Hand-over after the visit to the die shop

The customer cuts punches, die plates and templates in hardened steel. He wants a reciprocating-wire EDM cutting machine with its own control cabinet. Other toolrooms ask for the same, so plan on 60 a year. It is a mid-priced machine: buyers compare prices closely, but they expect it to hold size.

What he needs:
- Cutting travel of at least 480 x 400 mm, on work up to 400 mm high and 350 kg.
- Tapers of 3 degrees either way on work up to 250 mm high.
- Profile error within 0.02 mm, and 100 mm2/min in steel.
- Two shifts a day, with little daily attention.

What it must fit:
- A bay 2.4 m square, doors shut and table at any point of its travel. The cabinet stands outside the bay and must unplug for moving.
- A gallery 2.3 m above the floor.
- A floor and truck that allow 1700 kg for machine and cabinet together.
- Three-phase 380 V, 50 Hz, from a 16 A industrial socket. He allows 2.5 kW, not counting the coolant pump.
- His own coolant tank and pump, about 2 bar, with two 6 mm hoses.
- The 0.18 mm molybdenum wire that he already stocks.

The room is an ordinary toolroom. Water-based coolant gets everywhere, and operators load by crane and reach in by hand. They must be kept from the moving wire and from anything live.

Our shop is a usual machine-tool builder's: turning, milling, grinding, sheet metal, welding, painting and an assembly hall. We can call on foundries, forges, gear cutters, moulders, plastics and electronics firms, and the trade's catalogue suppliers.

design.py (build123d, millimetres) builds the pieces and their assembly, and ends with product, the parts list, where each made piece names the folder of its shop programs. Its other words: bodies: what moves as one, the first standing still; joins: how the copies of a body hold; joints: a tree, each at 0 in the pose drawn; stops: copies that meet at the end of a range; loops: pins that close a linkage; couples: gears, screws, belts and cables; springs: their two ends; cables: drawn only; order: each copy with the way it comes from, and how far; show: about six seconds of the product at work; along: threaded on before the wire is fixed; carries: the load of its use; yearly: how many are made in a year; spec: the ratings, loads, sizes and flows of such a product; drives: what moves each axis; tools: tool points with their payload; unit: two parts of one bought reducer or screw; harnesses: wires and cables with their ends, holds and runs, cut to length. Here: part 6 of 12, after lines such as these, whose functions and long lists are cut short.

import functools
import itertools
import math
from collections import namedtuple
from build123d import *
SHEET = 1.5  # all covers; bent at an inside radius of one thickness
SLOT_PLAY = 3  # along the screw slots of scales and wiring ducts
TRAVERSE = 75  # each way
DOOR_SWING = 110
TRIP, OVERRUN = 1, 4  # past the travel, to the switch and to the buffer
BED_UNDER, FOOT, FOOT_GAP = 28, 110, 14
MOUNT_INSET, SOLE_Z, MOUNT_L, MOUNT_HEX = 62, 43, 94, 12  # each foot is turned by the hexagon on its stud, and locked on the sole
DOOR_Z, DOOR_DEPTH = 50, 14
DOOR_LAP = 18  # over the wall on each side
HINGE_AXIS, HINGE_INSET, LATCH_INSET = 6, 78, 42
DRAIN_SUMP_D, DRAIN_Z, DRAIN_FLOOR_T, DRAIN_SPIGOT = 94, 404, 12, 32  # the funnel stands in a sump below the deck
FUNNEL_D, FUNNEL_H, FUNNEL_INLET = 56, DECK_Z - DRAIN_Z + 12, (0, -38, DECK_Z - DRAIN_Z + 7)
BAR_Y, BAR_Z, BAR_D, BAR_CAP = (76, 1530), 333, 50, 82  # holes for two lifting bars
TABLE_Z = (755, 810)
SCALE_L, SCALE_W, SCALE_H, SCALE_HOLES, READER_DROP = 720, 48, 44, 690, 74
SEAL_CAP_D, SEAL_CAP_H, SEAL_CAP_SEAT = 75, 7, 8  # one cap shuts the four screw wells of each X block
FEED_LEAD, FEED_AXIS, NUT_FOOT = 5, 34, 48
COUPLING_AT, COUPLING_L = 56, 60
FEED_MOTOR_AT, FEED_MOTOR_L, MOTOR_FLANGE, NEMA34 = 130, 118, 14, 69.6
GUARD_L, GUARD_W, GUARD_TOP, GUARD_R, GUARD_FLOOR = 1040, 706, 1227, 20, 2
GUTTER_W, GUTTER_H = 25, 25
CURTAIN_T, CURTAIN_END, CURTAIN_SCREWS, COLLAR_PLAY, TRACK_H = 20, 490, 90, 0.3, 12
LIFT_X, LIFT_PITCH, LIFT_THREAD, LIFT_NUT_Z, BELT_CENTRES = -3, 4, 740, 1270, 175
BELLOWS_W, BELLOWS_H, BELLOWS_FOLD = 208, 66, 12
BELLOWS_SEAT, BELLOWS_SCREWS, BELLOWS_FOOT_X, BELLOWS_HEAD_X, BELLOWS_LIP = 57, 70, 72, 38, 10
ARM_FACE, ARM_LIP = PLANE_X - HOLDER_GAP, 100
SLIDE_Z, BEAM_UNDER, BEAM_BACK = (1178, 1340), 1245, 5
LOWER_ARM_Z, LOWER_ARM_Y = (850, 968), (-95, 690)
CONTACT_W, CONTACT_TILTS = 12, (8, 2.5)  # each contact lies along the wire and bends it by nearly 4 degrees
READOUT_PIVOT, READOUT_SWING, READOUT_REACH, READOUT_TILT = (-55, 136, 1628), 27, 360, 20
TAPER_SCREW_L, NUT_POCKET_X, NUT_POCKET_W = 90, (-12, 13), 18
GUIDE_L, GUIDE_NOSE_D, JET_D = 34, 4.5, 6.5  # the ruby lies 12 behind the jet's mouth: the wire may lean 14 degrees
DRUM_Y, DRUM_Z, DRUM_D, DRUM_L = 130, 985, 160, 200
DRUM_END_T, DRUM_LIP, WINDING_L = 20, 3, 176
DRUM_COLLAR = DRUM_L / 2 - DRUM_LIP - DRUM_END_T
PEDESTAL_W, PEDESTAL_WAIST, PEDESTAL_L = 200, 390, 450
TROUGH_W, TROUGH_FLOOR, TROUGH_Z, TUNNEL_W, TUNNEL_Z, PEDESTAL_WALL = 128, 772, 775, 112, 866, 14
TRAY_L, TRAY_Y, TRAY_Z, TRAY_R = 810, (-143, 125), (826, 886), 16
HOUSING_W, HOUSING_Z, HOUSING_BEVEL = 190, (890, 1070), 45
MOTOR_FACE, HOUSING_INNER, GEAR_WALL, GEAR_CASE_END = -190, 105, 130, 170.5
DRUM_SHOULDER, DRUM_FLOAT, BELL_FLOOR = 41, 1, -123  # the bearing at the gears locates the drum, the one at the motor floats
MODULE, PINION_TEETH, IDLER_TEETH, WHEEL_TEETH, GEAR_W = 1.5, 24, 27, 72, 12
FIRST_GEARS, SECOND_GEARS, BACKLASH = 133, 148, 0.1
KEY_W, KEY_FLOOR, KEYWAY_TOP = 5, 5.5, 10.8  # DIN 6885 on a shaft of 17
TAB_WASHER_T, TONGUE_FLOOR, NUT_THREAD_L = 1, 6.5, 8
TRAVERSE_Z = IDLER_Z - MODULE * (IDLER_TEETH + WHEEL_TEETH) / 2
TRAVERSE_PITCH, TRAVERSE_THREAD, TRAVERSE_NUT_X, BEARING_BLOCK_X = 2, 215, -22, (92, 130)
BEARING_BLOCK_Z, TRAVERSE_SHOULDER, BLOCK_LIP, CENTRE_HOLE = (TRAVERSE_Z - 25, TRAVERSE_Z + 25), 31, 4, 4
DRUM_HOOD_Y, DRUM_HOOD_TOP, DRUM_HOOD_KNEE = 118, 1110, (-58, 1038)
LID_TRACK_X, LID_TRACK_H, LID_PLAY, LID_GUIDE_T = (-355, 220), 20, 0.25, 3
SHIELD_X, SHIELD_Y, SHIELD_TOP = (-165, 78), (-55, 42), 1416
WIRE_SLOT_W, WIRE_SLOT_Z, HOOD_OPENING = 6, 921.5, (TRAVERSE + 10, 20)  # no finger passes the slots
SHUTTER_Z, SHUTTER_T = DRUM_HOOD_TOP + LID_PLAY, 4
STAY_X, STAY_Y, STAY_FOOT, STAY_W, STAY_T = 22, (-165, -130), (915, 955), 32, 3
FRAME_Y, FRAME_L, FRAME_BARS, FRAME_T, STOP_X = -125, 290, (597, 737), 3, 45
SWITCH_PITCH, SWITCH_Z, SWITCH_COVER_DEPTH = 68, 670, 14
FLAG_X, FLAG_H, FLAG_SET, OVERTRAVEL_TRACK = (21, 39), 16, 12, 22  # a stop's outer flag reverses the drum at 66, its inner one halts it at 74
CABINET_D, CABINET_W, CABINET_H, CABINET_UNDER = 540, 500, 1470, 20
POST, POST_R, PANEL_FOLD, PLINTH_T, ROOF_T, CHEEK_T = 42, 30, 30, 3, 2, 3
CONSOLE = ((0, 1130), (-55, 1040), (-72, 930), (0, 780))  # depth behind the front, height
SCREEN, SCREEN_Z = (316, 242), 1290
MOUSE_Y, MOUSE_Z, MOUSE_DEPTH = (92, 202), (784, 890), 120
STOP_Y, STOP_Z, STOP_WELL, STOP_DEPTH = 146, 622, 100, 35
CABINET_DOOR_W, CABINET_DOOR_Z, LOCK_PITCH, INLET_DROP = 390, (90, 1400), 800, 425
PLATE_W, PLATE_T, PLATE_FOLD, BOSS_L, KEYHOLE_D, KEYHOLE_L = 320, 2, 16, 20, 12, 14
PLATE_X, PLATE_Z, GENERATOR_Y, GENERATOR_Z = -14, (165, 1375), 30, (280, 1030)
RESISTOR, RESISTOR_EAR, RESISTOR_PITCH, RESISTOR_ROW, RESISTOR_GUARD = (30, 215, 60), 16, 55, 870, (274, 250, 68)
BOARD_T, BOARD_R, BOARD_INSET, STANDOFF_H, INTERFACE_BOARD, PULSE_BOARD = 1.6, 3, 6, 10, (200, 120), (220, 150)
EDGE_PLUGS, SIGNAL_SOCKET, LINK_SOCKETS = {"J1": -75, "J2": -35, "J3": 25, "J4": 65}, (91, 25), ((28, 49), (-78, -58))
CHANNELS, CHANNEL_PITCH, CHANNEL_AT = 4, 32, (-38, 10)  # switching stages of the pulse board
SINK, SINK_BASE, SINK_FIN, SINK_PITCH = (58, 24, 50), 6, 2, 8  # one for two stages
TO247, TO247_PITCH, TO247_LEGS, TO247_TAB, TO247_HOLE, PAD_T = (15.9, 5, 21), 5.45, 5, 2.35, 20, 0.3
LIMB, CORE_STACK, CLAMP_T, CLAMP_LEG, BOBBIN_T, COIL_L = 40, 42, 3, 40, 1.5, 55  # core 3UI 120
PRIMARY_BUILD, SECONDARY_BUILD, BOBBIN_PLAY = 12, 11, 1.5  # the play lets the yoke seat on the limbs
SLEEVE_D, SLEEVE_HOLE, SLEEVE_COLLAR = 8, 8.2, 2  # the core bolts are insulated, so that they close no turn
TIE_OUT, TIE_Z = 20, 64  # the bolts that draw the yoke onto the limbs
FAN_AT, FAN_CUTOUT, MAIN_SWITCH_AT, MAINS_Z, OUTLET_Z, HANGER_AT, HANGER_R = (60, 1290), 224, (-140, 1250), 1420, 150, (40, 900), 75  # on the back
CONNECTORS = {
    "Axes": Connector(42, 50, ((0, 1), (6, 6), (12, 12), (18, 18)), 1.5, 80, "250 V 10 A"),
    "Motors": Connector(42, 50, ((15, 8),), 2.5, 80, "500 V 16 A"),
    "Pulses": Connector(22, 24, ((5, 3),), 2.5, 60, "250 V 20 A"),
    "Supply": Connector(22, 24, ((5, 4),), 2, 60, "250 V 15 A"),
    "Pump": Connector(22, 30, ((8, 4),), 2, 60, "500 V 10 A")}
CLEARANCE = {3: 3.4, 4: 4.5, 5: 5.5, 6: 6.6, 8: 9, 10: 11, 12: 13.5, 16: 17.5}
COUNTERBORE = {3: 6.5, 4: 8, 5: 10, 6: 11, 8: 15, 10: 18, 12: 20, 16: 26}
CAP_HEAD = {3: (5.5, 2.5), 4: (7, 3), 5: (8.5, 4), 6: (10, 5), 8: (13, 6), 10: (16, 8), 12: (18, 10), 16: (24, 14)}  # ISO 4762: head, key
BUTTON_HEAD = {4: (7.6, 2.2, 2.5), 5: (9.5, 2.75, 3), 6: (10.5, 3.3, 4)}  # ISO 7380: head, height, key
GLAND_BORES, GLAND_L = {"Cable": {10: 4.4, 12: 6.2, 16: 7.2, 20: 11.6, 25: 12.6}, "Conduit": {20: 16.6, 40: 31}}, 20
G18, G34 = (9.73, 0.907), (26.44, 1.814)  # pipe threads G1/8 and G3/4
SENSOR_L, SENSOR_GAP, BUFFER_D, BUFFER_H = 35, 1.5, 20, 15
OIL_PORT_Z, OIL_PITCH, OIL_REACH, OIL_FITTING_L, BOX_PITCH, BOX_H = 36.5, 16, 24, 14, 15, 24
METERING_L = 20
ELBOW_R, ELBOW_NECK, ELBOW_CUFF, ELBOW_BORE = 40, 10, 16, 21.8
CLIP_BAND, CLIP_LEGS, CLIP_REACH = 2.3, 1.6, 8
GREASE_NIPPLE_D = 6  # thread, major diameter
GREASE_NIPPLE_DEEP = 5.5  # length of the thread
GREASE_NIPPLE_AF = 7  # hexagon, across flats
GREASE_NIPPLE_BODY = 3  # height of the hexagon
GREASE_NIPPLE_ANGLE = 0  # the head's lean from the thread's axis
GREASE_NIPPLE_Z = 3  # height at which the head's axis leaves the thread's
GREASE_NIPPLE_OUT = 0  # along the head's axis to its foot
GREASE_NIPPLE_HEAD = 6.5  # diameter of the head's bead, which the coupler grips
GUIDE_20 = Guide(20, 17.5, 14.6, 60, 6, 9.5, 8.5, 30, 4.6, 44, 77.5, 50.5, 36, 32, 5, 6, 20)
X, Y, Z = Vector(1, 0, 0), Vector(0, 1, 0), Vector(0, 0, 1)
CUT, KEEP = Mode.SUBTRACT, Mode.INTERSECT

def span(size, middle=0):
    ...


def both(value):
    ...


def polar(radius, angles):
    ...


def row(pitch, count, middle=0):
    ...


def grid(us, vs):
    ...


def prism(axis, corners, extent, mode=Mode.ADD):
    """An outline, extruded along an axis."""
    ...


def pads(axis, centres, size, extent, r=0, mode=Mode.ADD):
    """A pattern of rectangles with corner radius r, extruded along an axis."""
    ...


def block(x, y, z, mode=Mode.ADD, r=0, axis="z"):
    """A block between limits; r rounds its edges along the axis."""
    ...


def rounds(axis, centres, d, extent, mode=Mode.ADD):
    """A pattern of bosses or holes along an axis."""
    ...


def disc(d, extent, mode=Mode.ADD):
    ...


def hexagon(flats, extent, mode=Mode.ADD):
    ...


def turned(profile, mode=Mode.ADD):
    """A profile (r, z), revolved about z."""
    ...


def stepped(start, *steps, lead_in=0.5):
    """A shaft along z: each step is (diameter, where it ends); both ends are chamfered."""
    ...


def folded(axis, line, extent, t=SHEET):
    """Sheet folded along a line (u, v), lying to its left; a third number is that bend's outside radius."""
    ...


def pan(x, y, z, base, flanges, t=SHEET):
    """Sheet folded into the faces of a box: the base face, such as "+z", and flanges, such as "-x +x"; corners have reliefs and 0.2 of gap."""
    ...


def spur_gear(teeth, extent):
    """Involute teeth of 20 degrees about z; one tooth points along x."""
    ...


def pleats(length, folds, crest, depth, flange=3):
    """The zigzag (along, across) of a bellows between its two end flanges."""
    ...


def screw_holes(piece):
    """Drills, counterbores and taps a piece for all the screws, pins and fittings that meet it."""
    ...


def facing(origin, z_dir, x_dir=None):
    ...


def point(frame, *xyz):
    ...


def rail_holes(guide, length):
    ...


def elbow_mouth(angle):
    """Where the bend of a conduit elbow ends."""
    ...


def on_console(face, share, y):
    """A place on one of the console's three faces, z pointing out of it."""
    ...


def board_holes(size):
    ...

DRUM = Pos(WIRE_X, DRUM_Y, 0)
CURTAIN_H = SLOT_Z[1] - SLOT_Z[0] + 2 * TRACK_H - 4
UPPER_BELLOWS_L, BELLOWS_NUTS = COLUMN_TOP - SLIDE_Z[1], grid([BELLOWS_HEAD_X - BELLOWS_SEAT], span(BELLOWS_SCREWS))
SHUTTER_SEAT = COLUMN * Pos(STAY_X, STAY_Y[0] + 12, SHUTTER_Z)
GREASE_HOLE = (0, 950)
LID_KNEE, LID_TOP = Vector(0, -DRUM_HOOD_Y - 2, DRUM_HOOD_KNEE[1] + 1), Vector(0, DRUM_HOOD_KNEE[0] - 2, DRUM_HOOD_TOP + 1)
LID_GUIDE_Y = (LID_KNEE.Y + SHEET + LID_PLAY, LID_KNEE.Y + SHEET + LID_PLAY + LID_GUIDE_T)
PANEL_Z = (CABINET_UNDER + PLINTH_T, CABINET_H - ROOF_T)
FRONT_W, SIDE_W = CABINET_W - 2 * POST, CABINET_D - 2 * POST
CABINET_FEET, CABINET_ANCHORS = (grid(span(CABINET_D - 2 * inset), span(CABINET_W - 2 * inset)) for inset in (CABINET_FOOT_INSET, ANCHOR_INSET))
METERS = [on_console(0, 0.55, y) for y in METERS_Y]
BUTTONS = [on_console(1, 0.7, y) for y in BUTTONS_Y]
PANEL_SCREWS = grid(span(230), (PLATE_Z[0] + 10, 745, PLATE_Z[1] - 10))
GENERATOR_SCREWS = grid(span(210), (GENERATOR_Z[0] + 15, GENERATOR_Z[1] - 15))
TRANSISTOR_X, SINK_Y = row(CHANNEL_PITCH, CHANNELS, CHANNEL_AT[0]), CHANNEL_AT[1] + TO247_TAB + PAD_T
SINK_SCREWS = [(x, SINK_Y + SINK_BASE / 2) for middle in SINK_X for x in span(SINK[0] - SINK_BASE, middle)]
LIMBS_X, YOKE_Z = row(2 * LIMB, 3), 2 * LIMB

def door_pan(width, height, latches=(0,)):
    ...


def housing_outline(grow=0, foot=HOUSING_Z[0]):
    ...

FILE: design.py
def key_seat(middle):
    pads("x", [(0, middle)], (KEY_W, GEAR_W - 1), (KEY_FLOOR, KEYWAY_TOP), KEY_W / 2, CUT)  # keyed shaft 17
    block((TONGUE_FLOOR, KEYWAY_TOP), span(KEY_W), (middle, middle + GEAR_W / 2 + NUT_THREAD_L), CUT)


def keyed_bore():
    disc(17, (0, GEAR_W), CUT)
    block((0, KEYWAY_TOP), span(KEY_W), (0, GEAR_W), CUT)  # keyed hub 17


def make_drum_shaft():
    with BuildPart() as shaft:
        stepped(-149, (17, -121), (20, -HOUSING_INNER - DRUM_FLOAT), (25.06, -DRUM_COLLAR), (28, DRUM_COLLAR), (25.06, HOUSING_INNER), (20, FIRST_GEARS - 1), (17, FIRST_GEARS + GEAR_W + NUT_THREAD_L))
        key_seat(FIRST_GEARS + GEAR_W / 2)
    return shaft.part


def make_drum_shell():
    with BuildPart() as shell:
        stepped(-DRUM_L / 2, (DRUM_D, DRUM_L / 2))
        disc(DRUM_D - 16, span(DRUM_L), CUT)
        for end in span(DRUM_L):
            disc(DRUM_D - 14, span(DRUM_L - 2 * DRUM_COLLAR, end), CUT)
        screw_holes("Drum shell")
    return shell.part


def make_drum_end():
    with BuildPart() as end:  # insulates the shell from the shaft
        stepped(-DRUM_END_T, (DRUM_D - 13.91, 0), lead_in=1)
        disc(25, (-DRUM_END_T, 0), CUT)
    return end.part


def make_drum_pinion():
    with BuildPart() as pinion:
        spur_gear(PINION_TEETH, (0, GEAR_W))
        keyed_bore()
    return pinion.part


def make_gear_wheel():
    with BuildPart() as wheel:
        spur_gear(WHEEL_TEETH, (0, GEAR_W))
        keyed_bore()
    return wheel.part


def make_idler_pinion():
    teeth = SECOND_GEARS - FIRST_GEARS
    with BuildPart() as pinion:
        spur_gear(IDLER_TEETH, (teeth, teeth + GEAR_W))
        stepped(-1.7, (17.04, GEAR_W), (22, teeth + GEAR_W + 0.7), lead_in=0.25)
        disc(10.05, (-2, 30), CUT)
    return pinion.part


def make_traverse_screw():
    wheel = SECOND_GEARS - BEARING_BLOCK_X[0]
    with BuildPart() as screw:  # Tr20x2
        stepped(-TRAVERSE_THREAD, (20, 0), (17, wheel + GEAR_W + NUT_THREAD_L), lead_in=1)
        turned([(0, -TRAVERSE_THREAD), (CENTRE_HOLE * math.tan(math.radians(30)), -TRAVERSE_THREAD), (0, CENTRE_HOLE - TRAVERSE_THREAD)], CUT)
        key_seat(wheel + GEAR_W / 2)
    return screw.part


def make_gear_spacer():
    with BuildPart() as spacer:
        stepped(0, (22.5, SECOND_GEARS - BEARING_BLOCK_X[1]), lead_in=0.3)
        disc(17.1, (0, 20), CUT)
    return spacer.part


def make_traverse_nut():
    axis = TRAVERSE_Z - TROUGH_Z
    with BuildPart() as nut:
        prism("x", [(-40, 0), (40, 0), (40, 10), (18, 10, 8.5), (18, axis + 18, 6), (-18, axis + 18, 6), (-18, 10, 8.5), (-40, 10)], span(40))
        rounds("x", [(0, axis)], 20, span(40), CUT)
        screw_holes("Traverse nut")
    return nut.part


def make_drum_hood():
    with BuildPart() as hood:
        folded("x", [(DRUM_HOOD_Y, HOUSING_Z[0]), (DRUM_HOOD_Y, DRUM_HOOD_TOP), (DRUM_HOOD_KNEE[0], DRUM_HOOD_TOP)], (MOTOR_FACE, GEAR_CASE_END))
        block(both(HOOD_OPENING[0]), (SHIELD_Y[0] + 3, HOOD_OPENING[1]), span(6, DRUM_HOOD_TOP), CUT, 5)  # for the upper strand, under the shutter
        block(both(HOOD_OPENING[0]), span(6, DRUM_HOOD_Y), span(WIRE_SLOT_W, WIRE_SLOT_Z), CUT, 2.5, "y")  # for the lower strand
    return hood.part


def hood_end(x):
    y, top, foot, (knee_y, knee_z), step = DRUM_HOOD_Y, DRUM_HOOD_TOP, HOUSING_Z[0], DRUM_HOOD_KNEE, TRAY_Z[1] + LID_TRACK_H + 1
    prism("x", [(LID_GUIDE_Y[1] + 1, foot), (y, foot), (y, top, 3), (knee_y, top), (-y, knee_z), (-y, step), (LID_GUIDE_Y[1] + 1, step)], x)


def make_hood_motor_end():
    x = (MOTOR_FACE - SHEET, MOTOR_FACE)
    with BuildPart() as end:
        hood_end(x)
        prism("x", housing_outline(0.5), x, CUT)
        screw_holes("Hood motor end")
    return end.part


def make_hood_gear_end():
    x = (GEAR_CASE_END, GEAR_CASE_END + SHEET)
    with BuildPart() as end:
        hood_end(x)
        rounds("x", [GREASE_HOLE], 12, x, CUT)
        screw_holes("Hood gear end")
    return end.part


def make_drum_lid():
    with BuildPart() as lid:
        folded("x", [(LID_TOP.Y, LID_TOP.Z), (LID_KNEE.Y, LID_KNEE.Z), (LID_KNEE.Y, TRAY_Z[1])], (MOTOR_FACE - SHEET, GEAR_CASE_END + SHEET))
        screw_holes("Drum lid")
    return lid.part


def make_wire_shield():
    (left, right), (back, front) = SHIELD_X, SHIELD_Y
    with BuildPart() as shield:
        folded("z", [(left, front), (left, back), (right, back), (right, back + 18)], (DRUM_HOOD_TOP, SHIELD_TOP))
        fillet(shield.edges().filter_by(Axis.X).group_by(Axis.Z)[-1].sort_by(Axis.Y)[-1], 8)
        for x in SHIELD_X:  # the shutter passes under its wings
            block(span(12, x), SHIELD_Y, (DRUM_HOOD_TOP, DRUM_HOOD_TOP + SHUTTER_T + 1), CUT)
    return shield.part


def make_shutter_stay():
    face = LOWER_ARM_Y[0]
    with BuildPart() as stay:
        folded("x", [(face, STAY_FOOT[0]), (face, STAY_FOOT[1]), (STAY_Y[1], SHUTTER_Z), (STAY_Y[0], SHUTTER_Z)], span(STAY_W, STAY_X), STAY_T)
        screw_holes("Shutter stay")
    return stay.part


def make_wire_shutter():
    """Stands still with the column and covers the hood's opening over the whole traverse; the wire leans in its slot as the arm rises."""
    end, back, front, z = HOOD_OPENING[0] + TRAVERSE + OVERRUN, SHIELD_Y[0] + 2.5, HOOD_OPENING[1] + 10, (SHUTTER_Z, SHUTTER_Z + SHUTTER_T)
    x, y, _ = point(DRUM.inverse() * SHUTTER_SEAT, 0, 12, 0)
    left, right = span(STAY_W, x)
    with BuildPart() as shutter:
        prism("z", [(-end, back, 3), (end, back, 3), (end, front, 8), (right, front, 10), (right, y, 4), (left, y, 4), (left - 40, front, 10), (-end, front, 8)], z)
        block(span(WIRE_SLOT_W), (back - 10, HOOD_OPENING[1] - 5), z, CUT, 2.5)
        screw_holes("Wire shutter")
    return shutter.part


def make_reversing_frame():
    y, strap = (FRAME_Y - FRAME_T, FRAME_Y), 20
    with BuildPart() as frame:
        for x in span(FRAME_L - strap):
            block(span(strap, x), y, (FRAME_BARS[0] - 14, TRAY_Z[1] - 6), r=2, axis="y")
        pads("y", [(0, z) for z in FRAME_BARS], (FRAME_L - strap, 18), y)
        pads("y", [(0, z) for z in FRAME_BARS], (2 * STOP_X + 5.5, 5.5), y, 2.7, CUT)  # the stops slide inward only, for a shorter winding
        screw_holes("Reversing frame")
    return frame.part


def make_reversing_stop():
    half = (FRAME_BARS[1] - FRAME_BARS[0]) / 2 + 13
    with BuildPart() as stop:
        folded("x", [(10, half), (-2, half), (-2, -half), (10, -half)], span(22), 2)
        for side, track in ((-1, 0), (1, OVERTRAVEL_TRACK)):  # only the flags come within the switches' range
            line = [(0, -2), (FLAG_X[0], -2), (FLAG_X[0], FLAG_SET - 2), (FLAG_X[1], FLAG_SET - 2)]
            folded("z", [(side * x, y) for x, y in line[::side]], span(FLAG_H, track), 2)
        screw_holes("Reversing stop")
    return stop.part


def make_switch_cover():
    y = (-PEDESTAL_W / 2 - SWITCH_COVER_DEPTH, -PEDESTAL_W / 2)
    with BuildPart() as cover:
        pan(span(280), y, (578, 790), "-y", "-x +x -z +z")
        pads("y", [(x, SWITCH_Z) for x in row(SWITCH_PITCH, 3)], (36, 98), y, 2, CUT)
        screw_holes("Switch cover")
    return cover.part


def make_drum_gutter():
    wall = PEDESTAL_W / 2
    with BuildPart() as gutter:
        pan(span(PEDESTAL_L + 80), (wall, wall + 42), (722, 752), "-z", "-x +x -y +y")
        block(span(PEDESTAL_L - 10), (wall, wall + SHEET), (750, 797))
        rounds("z", [(-PEDESTAL_L / 2 - 22, wall + 21)], 10, (722, 725), CUT)
        screw_holes("Drum gutter")
    return gutter.part


def make_gutter_spout():
    with BuildPart() as spout:
        stepped(-14, (12, 0), (9.9, SHEET), lead_in=0.3)
        disc(7, (-14, SHEET), CUT)
    return spout.part


# ---------------------------------------------------------------- cabinet

FRONT_X = (CABINET_D / 2 - PANEL_FOLD, CABINET_D / 2)
CHEEK_Z = (CONSOLE[-1][1] - 1, CONSOLE[0][1] + 1)


def post_outline(inset=0):
    near, far = inset, POST - inset
    return [(near, near, 1), (far, near, 1), (far, far, POST_R - inset), (near, far, 1)]


def make_cabinet_post():
    z = (0, CABINET_H - 4 - PANEL_Z[0])
    with BuildPart() as post:
        prism("z", post_outline(), z)
        prism("z", post_outline(5), z, CUT)
        screw_holes("Cabinet post")
    return post.part


def make_post_cap():
    with BuildPart() as cap:
        prism("z", post_outline(), (0, 4))
        prism("z", post_outline(4.98), (-10, 0))
    return cap.part


def make_cabinet_base():
    z = (CABINET_UNDER, PANEL_Z[0])
    with BuildPart() as base:
        block(span(CABINET_D), span(CABINET_W), z, r=POST_R)
        rounds("z", CABINET_FEET + CABINET_ANCHORS, CLEARANCE[10], z, CUT)
        screw_holes("Cabinet base")
    return base.part


def make_cabinet_roof():
    with BuildPart() as roof:
        block(span(CABINET_D), span(FRONT_W), (PANEL_Z[1], CABINET_H))
        block(span(SIDE_W), span(CABINET_W), (PANEL_Z[1], CABINET_H))
    return roof.part


def make_cabinet_side():
    with BuildPart() as side:
        pan(span(SIDE_W), (-CABINET_W / 2, PANEL_FOLD - CABINET_W / 2), PANEL_Z, "-y", "-x +x -z +z")
        screw_holes("Cabinet side")
    return side.part


def make_cabinet_door_frame():
    with BuildPart() as frame:
        pan(span(SIDE_W), (CABINET_W / 2 - PANEL_FOLD, CABINET_W / 2), PANEL_Z, "+y", "-x +x -z +z")
        block(span(CABINET_DOOR_W - 2 * DOOR_LAP), span(6, CABINET_W / 2), (CABINET_DOOR_Z[0] + DOOR_LAP, CABINET_DOOR_Z[1] - DOOR_LAP), CUT, 5, "y")
        screw_holes("Cabinet door frame")
    return frame.part


def make_cabinet_door():
    height = CABINET_DOOR_Z[1] - CABINET_DOOR_Z[0]
    with BuildPart() as door:
        door_pan(CABINET_DOOR_W, height, span(LOCK_PITCH))
        pads("z", [(0, -INLET_DROP)], (FAN_CUTOUT, FAN_CUTOUT), (0, DOOR_DEPTH), 1, CUT)
    return door.part


def make_cabinet_back():
    with BuildPart() as back:
        pan((-CABINET_D / 2, PANEL_FOLD - CABINET_D / 2), span(FRONT_W), PANEL_Z, "-x", "-y +y -z +z")
        pads("x", [FAN_AT], (FAN_CUTOUT, FAN_CUTOUT), span(6, -CABINET_D / 2), 1, CUT)
        screw_holes("Cabinet back")
    return back.part


def make_screen_panel():
    with BuildPart() as panel:
        pan(FRONT_X, span(FRONT_W), (CHEEK_Z[1], PANEL_Z[1]), "+x", "-y +y -z +z")
        pads("x", [(0, SCREEN_Z)], (SCREEN[0] + 1, SCREEN[1] + 1), FRONT_X, 2, CUT)
        screw_holes("Screen panel")
    return panel.part


def make_lower_panel():
    with BuildPart() as panel:
        pan(FRONT_X, span(FRONT_W), (PANEL_Z[0], CHEEK_Z[0]), "+x", "-y +y -z +z")
        pads("x", [(STOP_Y, STOP_Z)], (STOP_WELL, STOP_WELL), FRONT_X, 1, CUT)
        screw_holes("Lower panel")
    return panel.part


def make_console():
    with BuildPart() as console:
        folded("y", [(CABINET_D / 2 + x, z) for x, z in CONSOLE[::-1]], span(FRONT_W - 2 * CHEEK_T))
        with Locations(on_console(2, 0.62, sum(MOUSE_Y) / 2)):
            Box(MOUSE_Y[1] - MOUSE_Y[0] - 4, 106, 10, mode=CUT)
        with Locations(*METERS):
            Box(45.5, 45.5, 10, mode=CUT)  # cutout 45
        with Locations(*BUTTONS):
            Cylinder(22.5 / 2, 10, mode=CUT)  # 22 hole
        screw_holes("Console")
    return console.part


def make_console_cheek():
    with BuildPart() as cheek:
        block((-80, 0), span(CHEEK_T), CHEEK_Z)
    return cheek.part


def mouse_outline():
    """Floor, back and roof of the pocket; they end behind the console's desk."""
    desk, back, (floor, roof) = Plane(on_console(2, 0.5, 0)).offset(-SHEET), CABINET_D / 2 - MOUSE_DEPTH, MOUSE_Z
    sill, lintel = (desk.intersect(Axis((0, 0, z), X)).X for z in (floor + SHEET, roof))
    return [(lintel, roof), (back, roof, 2 * SHEET), (back, floor, 2 * SHEET), (sill, floor)]


def make_mouse_pocket():
    with BuildPart() as pocket:
        folded("y", mouse_outline(), (MOUSE_Y[0] + SHEET, MOUSE_Y[1] - SHEET))
        screw_holes("Mouse pocket")
    return pocket.part


def make_mouse_cheek():
    corners = mouse_outline()
    with BuildPart() as cheek:
        prism("y", [*corners, (corners[-1][0], MOUSE_Z[0] + SHEET)], span(SHEET))
    return cheek.part


def make_stop_pocket():
    x, size = (CABINET_D / 2 - STOP_DEPTH, CABINET_D / 2 - SHEET), STOP_WELL + 2 * SHEET
    with BuildPart() as pocket:
        pan(x, span(size, STOP_Y), span(size, STOP_Z), "-x", "-y +y -z +z")
        rounds("x", [(STOP_Y, STOP_Z)], 22.5, x, CUT)  # 22 hole
    return pocket.part


def make_hinge_pad():
    with BuildPart() as pad:
        block(span(14), span(56), (0, 4), r=2)
        screw_holes("Hinge pad")
    return pad.part


def make_switch_plate():
    with BuildPart() as plate:
        block((-13, 45), span(36), (-4, 0), r=3)
        screw_holes("Switch plate")
    return plate.part


def plate_pan(z, spots):
    """It hangs by keyholes on its two upper screws while the others are started."""
    pan(span(PLATE_W), z, (-PLATE_FOLD, 0), "+z", "-x +x", PLATE_T)
    upper = sorted(spots, key=lambda spot: spot[1])[-2:]
    pads("z", [(u, v - KEYHOLE_L / 2) for u, v in upper], (CLEARANCE[6], KEYHOLE_L), (-PLATE_T, 0), mode=CUT)
    rounds("z", [(u, v - KEYHOLE_L) for u, v in upper], KEYHOLE_D, (-PLATE_T, 0), CUT)


def make_mounting_plate():
    with BuildPart() as plate:
        plate_pan(PLATE_Z, PANEL_SCREWS)
        screw_holes("Mounting plate")
    return plate.part


def make_generator_plate():
    with BuildPart() as plate:
        plate_pan(GENERATOR_Z, GENERATOR_SCREWS)
        screw_holes("Generator plate")
    return plate.part


def make_resistor_guard():
    width, length, height = RESISTOR_GUARD
    half = [(width / 2, height), (width / 2, 0), (width / 2 + 18, 0)]
    with BuildPart() as guard:  # open above and below, as a chimney
        folded("y", [(-x, z) for x, z in half[::-1]] + half, span(length))
        pads("z", grid(row(RESISTOR_PITCH / 4, 18), row(76, 3)), (6, 64), span(2 * SHEET, height), 2.9, CUT)
        screw_holes("Resistor guard")
    return guard.part


def bare_board(size, link):
    pads("z", [(0, 0)], size, (0, BOARD_T), BOARD_R)
    rounds("z", board_holes(size), 3.2, (0, BOARD_T), CUT)
    rounds("z", [(x, link[1]) for x in span(25, link[0])], 3.2, (0, BOARD_T), CUT)  # D-sub 9


def make_interface_board():
    with BuildPart() as board:
        bare_board(INTERFACE_BOARD, LINK_SOCKETS[0])
        rounds("z", [(SIGNAL_SOCKET[0], y) for y in span(33.3, SIGNAL_SOCKET[1])], 3.2, (0, BOARD_T), CUT)  # D-sub 15
    return board.part


def make_pulse_board():
    with BuildPart() as board:
        bare_board(PULSE_BOARD, LINK_SOCKETS[1])
        rounds("z", SINK_SCREWS, 3.2, (0, BOARD_T), CUT)
        rounds("z", [(leg, CHANNEL_AT[1]) for x in TRANSISTOR_X for leg in row(TO247_PITCH, 3, x)], 1.5, (0, BOARD_T), CUT)
    return board.part


def make_heat_sink():
    width, depth, length = SINK
    with BuildPart() as sink:
        block(span(width), (0, SINK_BASE), (0, length))
        pads("z", [(x, depth / 2) for x in row(SINK_PITCH, width // SINK_PITCH + 1)], (SINK_FIN, depth), (0, length), 0.8)
        screw_holes("Heat sink")
    return sink.part


def make_transformer_core():
    with BuildPart() as core:
        block(span(5 * LIMB), span(CORE_STACK), (-2.5 * LIMB, 1.5 * LIMB))
        pads("y", [(x, 0) for x in both(LIMB)], (LIMB, 3 * LIMB), span(CORE_STACK), mode=CUT)
        rounds("y", [(x, -YOKE_Z) for x in LIMBS_X], SLEEVE_HOLE, span(CORE_STACK), CUT)
    return core.part


def make_transformer_yoke():
    with BuildPart() as yoke:
        block(span(5 * LIMB), span(CORE_STACK), span(LIMB))
        rounds("y", [(x, 0) for x in LIMBS_X], SLEEVE_HOLE, span(CORE_STACK), CUT)
    return yoke.part


def make_core_clamp():
    heel, shelf = -LIMB / 2 - CLAMP_T, YOKE_Z - TIE_Z + CLAMP_T
    with BuildPart() as clamp:
        folded("x", [(CLAMP_LEG, shelf), (0, shelf), (0, heel), (CLAMP_LEG, heel)], span(5 * LIMB), CLAMP_T)
        rounds("y", [(x, 0) for x in LIMBS_X], SLEEVE_HOLE, (0, CLAMP_T), CUT)
        rounds("z", [(x, TIE_OUT) for x in both(LIMB)], CLEARANCE[6], (0, shelf), CUT)
        rounds("z", [(x, TIE_OUT) for x in both(LIMB)], COUNTERBORE[6], (heel, 0), CUT)
        screw_holes("Core clamp")
    return clamp.part


def round_limb(build, z, mode=Mode.ADD):
    """The limb's section, with play, grown by so much all round."""
    pads("z", [(0, 0)], (LIMB + 0.5 + 2 * build, CORE_STACK + 0.5 + 2 * build), z, build, mode)


def coil(build):
    round_limb(BOBBIN_T + build, span(COIL_L))
    round_limb(BOBBIN_T, span(COIL_L), CUT)


def make_primary_winding():
    with BuildPart() as winding:  # 460 turns for 220 V
        coil(PRIMARY_BUILD)
    return winding.part


def make_secondary_winding():
    with BuildPart() as winding:  # 88 turns for 42 V
        coil(SECONDARY_BUILD)
    return winding.part


# ---------------------------------------------------------------- bought parts

def make_screw(kind, d, length):
    r = d / 2
    tip = [(0, -length), (r - 0.5, -length), (r, 0.5 - length), (r, 0)]
    with BuildPart() as screw:
        if kind == "Cap":
            (head, key), top = CAP_HEAD[d], d
            turned([*tip, (head / 2, 0), (head / 2, 0.9 * d), (head / 2 - 0.1 * d, d), (0, d)])
        elif kind == "Button":
            head, top, key = BUTTON_HEAD[d]
            turned([*tip, (head / 2, 0), (head / 2, 0.2 * top), (0.42 * head, 0.7 * top), (0.28 * head, top), (0, top)])
        else:
            top, key = 0, r
            turned([*tip, (0, 0)])
        hexagon(key, (top - 0.4 * d, top), CUT)
    return screw.part


def make_flange_nut_m6():
    with BuildPart() as nut:
        disc(14.2, (0, 1.1))
        hexagon(10, (0, 6))
        disc(6, (0, 6), CUT)
    return nut.part


def make_nut(d, flats, height):
    with BuildPart() as nut:
        hexagon(flats, (0, height))
        disc(d, (0, height), CUT)
    return nut.part


def make_lock_nut(d, outside, width):
    with BuildPart() as nut:
        stepped(0, (outside, width))
        disc(d, (0, width), CUT)
        pads("z", polar(outside / 2, range(0, 360, 90)), (4, 4), (0, width), mode=CUT)
    return nut.part


def make_tab_washer():
    with BuildPart() as washer:  # its tongue lies in the shaft's groove, and one tab is bent into a slot of the nut
        with BuildSketch() as blank:
            Circle(12)
            with PolarLocations(13.5, 10, 180 + 360 / 11, 360 * 10 / 11):
                Rectangle(4.5, 3.8)
            Circle(8.55, mode=CUT)
            with Locations((8.5, 0)):
                Rectangle(3, 4)
        extrude(blank.sketch, TAB_WASHER_T)
        folded("y", [(-13.2, 5), (-13.2, 0, 1.2), (-11, 0)], span(3.8), TAB_WASHER_T)
    return washer.part


def make_ring(bore, outside, z):
    with BuildPart() as ring:
        disc(outside, z)
        if bore:
            disc(bore, z, CUT)
    return ring.part


def race(bore, outside):
    """Where the two rings of a ball bearing part; the balls are left out."""
    return bore + 0.32 * (outside - bore)


def make_inner_ring(bore, outside, width):
    return make_ring(bore, race(bore, outside), (0, width))


def make_outer_ring(bore, outside, width):
    return make_ring(race(bore, outside) + 0.6, outside, (0, width))


def make_dowel(d, length):
    with BuildPart() as pin:
        stepped(0, (d, length))
    return pin.part


def make_diamond_pin(d, length, head, land):
    """A round shank, and a head that is relieved along x by four flanks at 30 degrees."""
    crest = math.sqrt(head ** 2 - land ** 2) / 2
    half = [(land / 2, -d), (land / 2, -crest), (land / 2 + crest * math.tan(math.radians(30)), 0), (land / 2, crest), (land / 2, d)]
    with BuildPart() as pin:
        stepped(0, (d, length / 2), (head, length))
        for side in (-1, 1):
            prism("z", [(side * x, y) for x, y in (*half, (d, d), (d, -d))], (length / 2, length), CUT)
    return pin.part


def make_shoulder_screw():
    with BuildPart() as screw:
        stepped(-13, (8, 0), (10, 30), (16, 37))
        hexagon(5, (33, 37), CUT)
    return screw.part


def make_parallel_key():
    with BuildPart() as key:
        pads("x", [(0, 0)], (KEY_W, GEAR_W - 1), (0, KEY_W), KEY_W / 2)
    return key.part


def make_foot(base, height, thread, length):
    with BuildPart() as foot:
        stepped(0, (base, height), (thread, length), lead_in=1)
    return foot.part

def make_levelling_foot():
    with BuildPart() as foot:  # the stud turns on a ball in its base
        stepped(0, (70, FOOT_GAP - 5), (16, MOUNT_L - MOUNT_HEX), lead_in=1)
        hexagon(MOUNT_HEX, (MOUNT_L - MOUNT_HEX, MOUNT_L))
    return foot.part


def rail_section(guide, length, play=0.0, mode=Mode.ADD):
    w, waist, h = guide.width / 2 + play, guide.waist / 2 + play, guide.height
    half = [(w, -play), (w, 0.45 * h), (waist, 0.58 * h), (waist, 0.68 * h), (w, 0.8 * h), (w, 0.95 * h + play), (w - 0.05 * h, h + play)]
    prism("x", half + [(-y, z) for y, z in half[::-1]], span(length), mode)


def make_rail(guide, length):
    holes = [(x, 0) for x in rail_holes(guide, length)]
    with BuildPart() as rail:
        rail_section(guide, length)
        rounds("z", holes, guide.hole, (0, guide.height), CUT)
        rounds("z", holes, guide.bore, (guide.height - guide.sink, guide.height), CUT)
    return rail.part


def make_block(guide, port=0):
    with BuildPart() as carriage:
        block(span(guide.steel_l), span(guide.block_w), (guide.gap, guide.top))
        block(span(guide.block_l), span(guide.block_w - 1), (guide.gap, guide.top - 1))
        rail_section(guide, guide.block_l, 0.05, CUT)
        rounds("z", grid(span(guide.along), span(guide.across)), guide.thread, (guide.top - guide.deep, guide.top), CUT)
        for end in span(guide.block_l) if port else ():
            rounds("x", [(0, port)], 6, span(14, end), CUT)
    return carriage.part


def make_ball_screw(thread):
    with BuildPart() as screw:  # screw end 20
        stepped(-thread - 16, (20, -thread), (25, 0), (20, 53), (17, 78))
    return screw.part


def make_ball_nut():
    with BuildPart() as nut:  # ball nut 25
        stepped(-41, (39.98, 0), (62, 10))
        block(span(62), span(48), (-41, 10), KEEP)
        disc(25, (-41, 10), CUT)
        rounds("z", polar(25.5, (0, 45, 135, 180, 225, 315)), 6.6, (0, 10), CUT)
        with Locations(Rot(0, 0, 22.5) * facing((31, 0, 5), X)):
            Cylinder(3, 14, mode=CUT)
    return nut.part


def make_screw_support(z, bore, holes):
    with BuildPart() as support:  # BK20 and BF20
        block(span(88), (-FEED_AXIS, 16), z)
        block(span(52), (16, 26), z)
        if len(holes) > 1:
            block(span(50), span(50), (z[1], z[1] + 8), r=3)
        disc(bore, (z[0], z[1] + 8), CUT)
        rounds("y", grid(span(70), holes), 9, (-FEED_AXIS, 16), CUT)
    return support.part


def make_coupling():
    with BuildPart() as coupling:
        stepped(0, (40, 24), (36, 36), (40, COUPLING_L))
        disc(17, (0, 26), CUT)
        disc(14, (32, COUPLING_L), CUT)
        block((0, 9.3), span(5), (32, COUPLING_L), CUT)
    return coupling.part


def make_feed_motor():
    corners = grid(span(NEMA34), span(NEMA34))
    with BuildPart() as motor:
        block(span(86), span(86), (0, FEED_MOTOR_L), r=6)
        pads("z", grid(span(86), span(86)), (30, 30), (9, FEED_MOTOR_L), 6, CUT)
        disc(73, (-2, 0))
        rounds("z", corners, 6.5, (0, 9), CUT)
        disc(14.1, (-2, FEED_MOTOR_L), CUT)
    return motor.part


def make_feed_motor_shaft():
    with BuildPart() as shaft:
        stepped(-37, (14, FEED_MOTOR_L + 38))
        block((0, 9), span(5), (-35, -13))
        block(span(14), (6, 8), (FEED_MOTOR_L + 18, FEED_MOTOR_L + 38), CUT)
    return shaft.part


def make_scale():
    with BuildPart() as scale_:
        block(span(SCALE_L), span(SCALE_W), (-SCALE_H, 0), r=4, axis="x")
        block(span(SCALE_L - 70), span(3), (-SCALE_H, 12 - SCALE_H), CUT)
        for width, z in ((CLEARANCE[5], (-6, 0)), (10, (-SCALE_H, -6))):  # slots in the end blocks
            pads("z", [(x, 0) for x in span(SCALE_HOLES)], (width + SLOT_PLAY, width), z, width / 2, CUT)
    return scale_.part


def make_scale_reader():
    with BuildPart() as reader:
        block(span(92), span(30), (-READER_DROP, 10 - READER_DROP), r=3)
        block(span(60), span(30), (-READER_DROP, -SCALE_H - 1))
        rounds("z", [(x, 0) for x in span(76)], 5.5, (-READER_DROP, 0), CUT)
    return reader.part


def make_hinge_leaf():
    with BuildPart() as leaf:
        block((0, 24), (-HINGE_AXIS, 3 - HINGE_AXIS), span(56))
        disc(11.6, span(56))
        block(span(13), span(13), span(24), CUT)
        disc(6, span(24))
        rounds("y", [(16, z) for z in span(36)], 4.5, (-HINGE_AXIS, 0), CUT)
    return leaf.part


def make_hinge_knuckle():
    with BuildPart() as knuckle:
        disc(2 * HINGE_AXIS, span(23.8))
        block((-HINGE_AXIS, 0), (-HINGE_AXIS, 0), span(23.8))
        with Locations(Rot(0, 0, DOOR_SWING) * Pos(6, 5 - HINGE_AXIS)):  # meets the leaf when the door is open
            Box(12, 4, 23.8)
        disc(6.1, span(24), CUT)
    return knuckle.part


def make_latch_body():
    with BuildPart() as body:
        stepped(-10, (16, 0), (24, 3))
        disc(8.1, (-10, 3), CUT)
    return body.part


def make_latch_knob():
    with BuildPart() as knob:
        stepped(-14, (8, 3.05), (18, 7))
        block(span(5), span(26), (5, 18), r=4, axis="x")
    return knob.part


def make_lock_insert():
    with BuildPart() as insert:  # double-bit key 5, DIN 43668
        stepped(-14, (8, 3.05), (18, 10))
        disc(14, (5, 10), CUT)
        disc(5, (5, 10))
        block(span(9), span(2), (5, 10))
    return insert.part


def make_latch_cam(grip):
    tongue = (-grip - 3.1, -grip - 0.1)
    with BuildPart() as cam:
        block((-8, 16), span(16), (-14, -10.05), r=2)
        block((13, 16), span(12), (min(tongue[0], -14), max(tongue[1], -10.05)))
        block((13, 36), span(16), tongue, r=2)
        for side in (-1, 1):  # ramps draw the door shut
            prism("x", [(3 * side, tongue[1]), (8 * side, tongue[1]), (8 * side, tongue[1] - 2)], (18, 36), CUT)
        disc(8, (-14, -10), CUT)
    return cam.part


def make_barrel(length):
    with BuildPart() as body:
        stepped(-length, (12, 0))
    return body.part


def make_buffer():
    with BuildPart() as body:
        stepped(-8, (6, 0), (BUFFER_D, BUFFER_H))
    return body.part


def ribbed(d):
    """The shank of a rubber plug for a cast hole, from its tip up."""
    return [(d / 2 + r, z + rise) for z in row(4, 3, -9) for r, rise in ((-1, -1), (1, 1.5), (-1, 1.5))] + [(d / 2 - 1, 0)]


def make_sealing_cap():
    with BuildPart() as cap:  # its rubber rim is squeezed in the bore
        stepped(0, (SEAL_CAP_D + 0.3, SEAL_CAP_H))
        disc(SEAL_CAP_D - 4, (0, SEAL_CAP_H - 2), CUT)
    return cap.part


def make_bar_cap():
    with BuildPart() as cap:
        turned([(0, 0), (BAR_D / 2 - 4, 0), (BAR_D / 2 - 4, -14), *ribbed(BAR_D), (BAR_CAP / 2, 0), (BAR_CAP / 2, 2, 1.5), (0, 2)])
    return cap.part


def make_sensor_box():
    with BuildPart() as box:
        block(span(192), span(30), (0, 5), r=4)
        block(span(166), span(30), (0, BOX_H), r=4)
        rounds("z", [(x, 0) for x in row(BOX_PITCH, 10)], 8, (BOX_H - 8, BOX_H), CUT)
        screw_holes("Sensor box")
    return box.part


def make_earth_stud():
    with BuildPart() as stud:
        stepped(-8, (6, 14))
        hexagon(13, (0, 4))
    return stud.part


def make_oil_distributor(pairs):
    ports = [(x, 8) for x in row(OIL_PITCH, pairs)]
    with BuildPart() as bar:
        block(span(OIL_PITCH * (pairs + 2)), span(16), (0, 16), r=1)
        rounds("y", ports, 10, both(OIL_REACH))
        rounds("y", ports, 2.5, both(OIL_REACH), CUT)
        rounds("x", [(0, 8)], 4, span(OIL_PITCH * pairs), CUT)
        rounds("z", [(x, 0) for x in span(OIL_PITCH * (pairs + 1))], 5.5, (0, 16), CUT)
    return bar.part


def make_oil_fitting():
    with BuildPart() as fitting:
        stepped(-5, (6, 0), (8, OIL_FITTING_L))
        hexagon(9, (0, 4))
        disc(2.5, (-5, OIL_FITTING_L), CUT)
    return fitting.part


def make_metering_unit():
    with BuildPart() as body:
        stepped(-5, (6, 0), (9, METERING_L))
        hexagon(10, (2, METERING_L - 2))
        disc(6, (METERING_L - 7, METERING_L), CUT)
        disc(2.5, (-5, 2), CUT)
        disc(0.5, (0, METERING_L), CUT)  # restrictor and check valve
    return body.part


def make_oil_elbow():
    with BuildPart() as elbow:
        stepped(-5, (6, 0), (10, 13))
        rounds("x", [(0, 7)], 8, (0, OIL_FITTING_L))
        disc(2.5, (-5, 8), CUT)
        rounds("x", [(0, 7)], 2, (0, OIL_FITTING_L), CUT)
    return elbow.part


def make_grease_nipple(stem=0):
    lean = math.radians(GREASE_NIPPLE_ANGLE)
    along = (math.sin(lean), 0, math.cos(lean))
    with BuildPart() as nipple:
        Cylinder(GREASE_NIPPLE_D / 2, GREASE_NIPPLE_DEEP, align=(Align.CENTER, Align.CENTER, Align.MAX))
        chamfer(nipple.edges().group_by(Axis.Z)[0], 0.6)
        with BuildSketch():
            RegularPolygon(GREASE_NIPPLE_AF / 2, 6, major_radius=False, rotation=30)  # a flat faces +x
        extrude(amount=GREASE_NIPPLE_BODY + stem)
        with BuildSketch(Plane(origin=(0, 0, GREASE_NIPPLE_Z + stem), x_dir=(along[2], 0, -along[0]), z_dir=(0, -1, 0))):  # half the head
            f = GREASE_NIPPLE_OUT
            Polygon((0, 0), (3, 0), (3, f), (2.45, f + 1.4), (2.45, f + 2.8), (GREASE_NIPPLE_HEAD / 2, f + 3.8), (GREASE_NIPPLE_HEAD / 2, f + 4.9), (1.6, f + 7.5), (0, f + 7.5), align=None)
        revolve(axis=Axis((0, 0, GREASE_NIPPLE_Z), along))
        with Locations(Plane(origin=(0, 0, GREASE_NIPPLE_Z + stem), x_dir=(along[2], 0, -along[0]), z_dir=along).offset(GREASE_NIPPLE_OUT + 7.5)):
            Cylinder(1, 1, mode=Mode.SUBTRACT)
            with Locations((0, 0, -0.9)):
                Sphere(0.9)  # the ball that closes it
        with Locations((0, 0, -GREASE_NIPPLE_DEEP)):
            Cylinder(1.25, GREASE_NIPPLE_DEEP + GREASE_NIPPLE_Z + stem, align=(Align.CENTER, Align.CENTER, Align.MIN), mode=Mode.SUBTRACT)
    return nipple.part


def poles(connector, z, mode=Mode.ADD):
    """The pins and the key of a circular connector, or the sleeves and the keyway that take them."""
    play, shell = 0.1 * (mode == CUT), connector.barrel / 2
    rounds("z", [spot for radius, count in connector.rings for spot in polar(radius, row(360 / count, count, 180))], connector.pin + play, z, mode)
    block((shell - 4 - play, shell - 2 + play), span(2.5 + 2 * play), z, mode)


def make_socket(name, live=False):
    """A panel socket has pins, or sleeves if it is live."""
    connector = CONNECTORS[name]
    with BuildPart() as socket:
        stepped(-14, (connector.thread, 0), (connector.barrel + 6, 3), (connector.barrel, 20))
        if live:
            poles(connector, (10, 20), CUT)
        else:
            disc(connector.barrel - 5, (8, 20), CUT)
            poles(connector, (8, 16))
    return socket.part


def make_gland(kind, thread):
    with BuildPart() as gland_:
        turned([(0, -9), (thread / 2, -9), (thread / 2, 0), (thread / 2 + 1, 0), (thread / 2 + 1, GLAND_L, 2), (0, GLAND_L)])
        hexagon(thread + 3, (0, 4))
        disc(GLAND_BORES[kind][thread], (-9, GLAND_L), CUT)
    return gland_.part


def make_conduit_elbow(angle):
    cuff = make_ring(ELBOW_BORE, 28, (0, ELBOW_CUFF))
    with BuildPart() as elbow:
        disc(25, (-9, ELBOW_NECK))
        hexagon(28, (0, 4))
        disc(20, (-9, ELBOW_NECK), CUT)
        with BuildSketch(Plane.XY.offset(ELBOW_NECK)):
            Circle(12.5)
            Circle(10, mode=CUT)
        revolve(axis=Axis((ELBOW_R, 0, ELBOW_NECK), Y), revolution_arc=angle)
        with Locations(elbow_mouth(angle)):
            add(cuff)
    return elbow.part


def make_p_clip(d):
    with BuildPart() as clip_:
        rounds("y", [(0, d / 2 + CLIP_BAND)], d + 2 * CLIP_BAND, span(12))
        block((0, d / 2 + CLIP_REACH + 6), span(12), (0, CLIP_LEGS))
        rounds("y", [(0, d / 2 + CLIP_BAND)], d, span(12), CUT)
        rounds("z", [(d / 2 + CLIP_REACH, 0)], 5.3, (0, CLIP_LEGS), CUT)
    return clip_.part


def make_hose_elbow():
    with BuildPart() as elbow:  # G1/8 male
        stepped(-7, (G18[0], 0), (15, 22))
        rounds("x", [(0, 13)], 17, (0, 24))
        disc(5, (-7, 13), CUT)
        rounds("x", [(0, 13)], 6, (-3, 24), CUT)
    return elbow.part


def make_drain_funnel():
    rim, (_, mouth, height) = FUNNEL_D / 2, FUNNEL_INLET
    with BuildPart() as funnel:
        turned([(11, -DRAIN_SPIGOT), (12.4, -DRAIN_SPIGOT), (12.4, 0), (rim, 0), (rim, FUNNEL_H), (rim - 2, FUNNEL_H), (rim - 2, 2), (11, 1.5, 1)])
        rounds("y", [(0, height)], 10, (mouth, 1 - rim))
        rounds("y", [(0, height)], 7, (mouth, 0), CUT)
        with BuildSketch(Plane.XY.offset(2)) as slots:  # the wall is the strainer
            with PolarLocations(rim, 15, -50, 300):
                Rectangle(8, 6)
        extrude(slots.sketch, FUNNEL_H - 6, mode=CUT)
        block(span(23), span(2), (-DRAIN_SPIGOT, 4 - DRAIN_SPIGOT))  # keeps slugs out of the hose
    return funnel.part


def make_edge_trim():
    x, y, top = GUARD_L / 2 + GUTTER_W, GUARD_W / 2 + GUTTER_W, TABLE_Z[1] + GUTTER_H
    with BuildPart() as trim:
        for width, z, mode, r in ((8, (top - 9, top + 3), Mode.ADD, 3.5), (SHEET, (top - 9, top), CUT, 0)):
            block(span(width, x - SHEET / 2), (GUARD_R - GUARD_W / 2, y + (width - SHEET) / 4), z, mode, r, "y")
            block((GUARD_R - GUARD_L / 2, x + (width - SHEET) / 4), span(width, y - SHEET / 2), z, mode, r, "x")
    return trim.part


def make_curtain(length):
    half = CURTAIN_T / 2
    with BuildPart() as curtain:
        prism("y", [(x, z) for z, x in pleats(length, 30, half, 17) + pleats(length, 30, half - 3, 17)[::-1]], span(CURTAIN_H - 1))
        for end, out in ((0, -1), (length, 1)):
            block(both(half), span(CURTAIN_H - 1), (end, end - 3 * out))
            block((half, half + 1), span(CURTAIN_SCREWS + 20), (end - 3 * out, end + 10 * out))
            rounds("x", [(y, end + 5 * out) for y in span(CURTAIN_SCREWS)], 4.5, (half, half + 1), CUT)
    return curtain.part


def bellows_body(length, folds, inset):
    side, top = (pleats(length, folds, crest - inset, BELLOWS_FOLD - 2) for crest in (BELLOWS_W / 2, BELLOWS_H - BELLOWS_SEAT))
    with BuildPart() as body:
        prism("x", [(-y, z) for z, y in side] + [(y, z) for z, y in side[::-1]], (1 - inset - BELLOWS_SEAT, BELLOWS_H))
        prism("y", [(-BELLOWS_H, 3), (-BELLOWS_H, length - 3), *[(x, z) for z, x in top[::-1]]], span(BELLOWS_W + 2), KEEP)
    return body.part


def pleated_cover(length, folds):
    side, opening = BELLOWS_W / 2, BELLOWS_W / 2 - BELLOWS_FOLD
    back, crown, front = (x - BELLOWS_SEAT for x in (1, GUIDE_20.top + 2, BELLOWS_H))
    add(bellows_body(length, folds, 0))
    add(bellows_body(length, folds, 2), mode=CUT)
    for plate in ((0, 3), (length - 3, length)):
        prism("z", [(back, -side), (back, -opening), (crown, -opening), (crown, opening), (back, opening), (back, side), (front, side), (front, -side)], plate)


def make_upper_bellows():
    length, foot = UPPER_BELLOWS_L, BELLOWS_FOOT_X - BELLOWS_SEAT
    with BuildPart() as bellows:
        pleated_cover(length, 28)
        block((0, foot + 6), span(BELLOWS_SCREWS + 20), (0, 3), r=3)
        rounds("z", [(foot, y) for y in span(BELLOWS_SCREWS)], 4.5, (0, 3), CUT)
        rounds("z", BELLOWS_NUTS, 6, (length - 6, length))  # rivet nuts in the end frame
        rounds("z", BELLOWS_NUTS, 4, (length - 6, length), CUT)
    return bellows.part


def make_lower_bellows():
    length, lip = SLIDE_Z[0] - LOWER_ARM_Z[1], (ARM_FACE - BELLOWS_SEAT, ARM_FACE - BELLOWS_SEAT + 2)
    with BuildPart() as bellows:
        pleated_cover(length, 38)
        for end, out in ((0, -1), (length, 1)):
            block(lip, span(BELLOWS_SCREWS + 12), (end, end + out * (BELLOWS_LIP + 5)))
            rounds("x", [(y, end + out * BELLOWS_LIP) for y in span(BELLOWS_SCREWS)], 4.5, lip, CUT)
    return bellows.part


def make_coolant_valve():
    with BuildPart() as valve:
        block(span(24), span(44), (-28, 0), r=4)
        stepped(-1, (16, 7), (8, 9), (15, 17), lead_in=1)
    return valve.part


def make_lift_support():
    with BuildPart() as support:  # FK15
        stepped(2, (39.98, 19), (63, 34))
        block(span(52), span(52), (2, 34), KEEP)
        disc(24.1, (2, 34), CUT)
        rounds("z", polar(25, range(45, 360, 90)), 5.5, (19, 34), CUT)
    return support.part


def make_lift_motor():
    with BuildPart() as motor:
        block(span(90), span(90), (-75, 0), r=6)
        stepped(-200, (88, -70), (34, 5), lead_in=2)
        disc(12.1, (-30, 5), CUT)
        rounds("z", polar(52, range(45, 360, 90)), 6, (-14, 0), CUT)
    return motor.part


def make_lift_motor_shaft():
    with BuildPart() as shaft:
        stepped(-29, (12, 44))
        block(span(12), (5, 7), (20, 44), CUT)
    return shaft.part


def make_belt_pulley():
    with BuildPart() as pulley:  # HTD 5M, 20 teeth
        stepped(0, (36, 1.5), (30.69, 18.5), (36, 20), (23, 28))
        rounds("z", polar(14.8, range(0, 360, 18)), 3.2, (1.5, 18.5), CUT)
        disc(12, (0, 28), CUT)
        rounds("y", [(0, 24)], 4, (0, 12), CUT)
    return pulley.part


def make_lift_belt():
    with BuildPart() as belt:  # drawn without its teeth
        with BuildSketch(Plane.XY.offset(-7.5)):
            SlotCenterToCenter(BELT_CENTRES, 34.2)
            SlotCenterToCenter(BELT_CENTRES, 30.7, mode=CUT)
        extrude(amount=15)
    return belt.part


def make_power_contact():
    with BuildPart() as contact:
        block(span(CONTACT_W), span(CONTACT_W), (0, 14), r=2)
        disc(5.5, (0, 14), CUT)
    return contact.part


def make_wire_guide():
    with BuildPart() as guide:
        stepped(-1, (8, 5), (GUIDE_NOSE_D, GUIDE_L))
        hexagon(10, (-3, 0))
        disc(2, (-3, GUIDE_L - 1), CUT)
        disc(0.5, (0, GUIDE_L), CUT)  # the ruby's eye
    return guide.part


def make_taper_motor():
    with BuildPart() as motor:
        block(span(42), span(42), (0, 34), r=4)
        disc(22, (-2, 0))
        disc(8.1, (-2, 34), CUT)
        rounds("z", grid(span(31), span(31)), 3, (0, 4.5), CUT)
    return motor.part


def make_taper_motor_screw():
    with BuildPart() as screw:
        stepped(-TAPER_SCREW_L, (8, 34), (5, 53))
        block(span(5), (2, 3), (42, 53), CUT)
    return screw.part


READOUT_FACE = Pos(0, 22, 98) * Rot(READOUT_TILT - 90, 0, 0)


def make_readout():
    with BuildPart() as case:
        block(span(230), span(165), (-22, 22), r=14)
        fillet(case.edges().filter_by(Plane.XY), 6)
        block(span(160), span(110), (-36, -22), r=10)
        pads("z", [(-45, y) for y in row(45, 2, -15)], (105, 30), (21, 22), 2, CUT)  # display windows
        pads("z", grid(row(21, 4, 60), row(24, 5)), (15, 15), (22, 23), 2)
    with BuildPart() as readout:
        with Locations(READOUT_FACE):
            add(case.part)
    return readout.part


def make_readout_stand():
    low, high = (point(READOUT_FACE, 0, y, -36)[1:] for y in (45, 15))
    with BuildPart() as stand:
        prism("x", [(12, 0), (12, 14), (-22, 14, 10), (-22, low[1] - 8, 8), low, high, (-36, high[1] - 10, 25), (-36, 0, 20)], span(25))
        disc(8, (0, 11), CUT)
    return stand.part
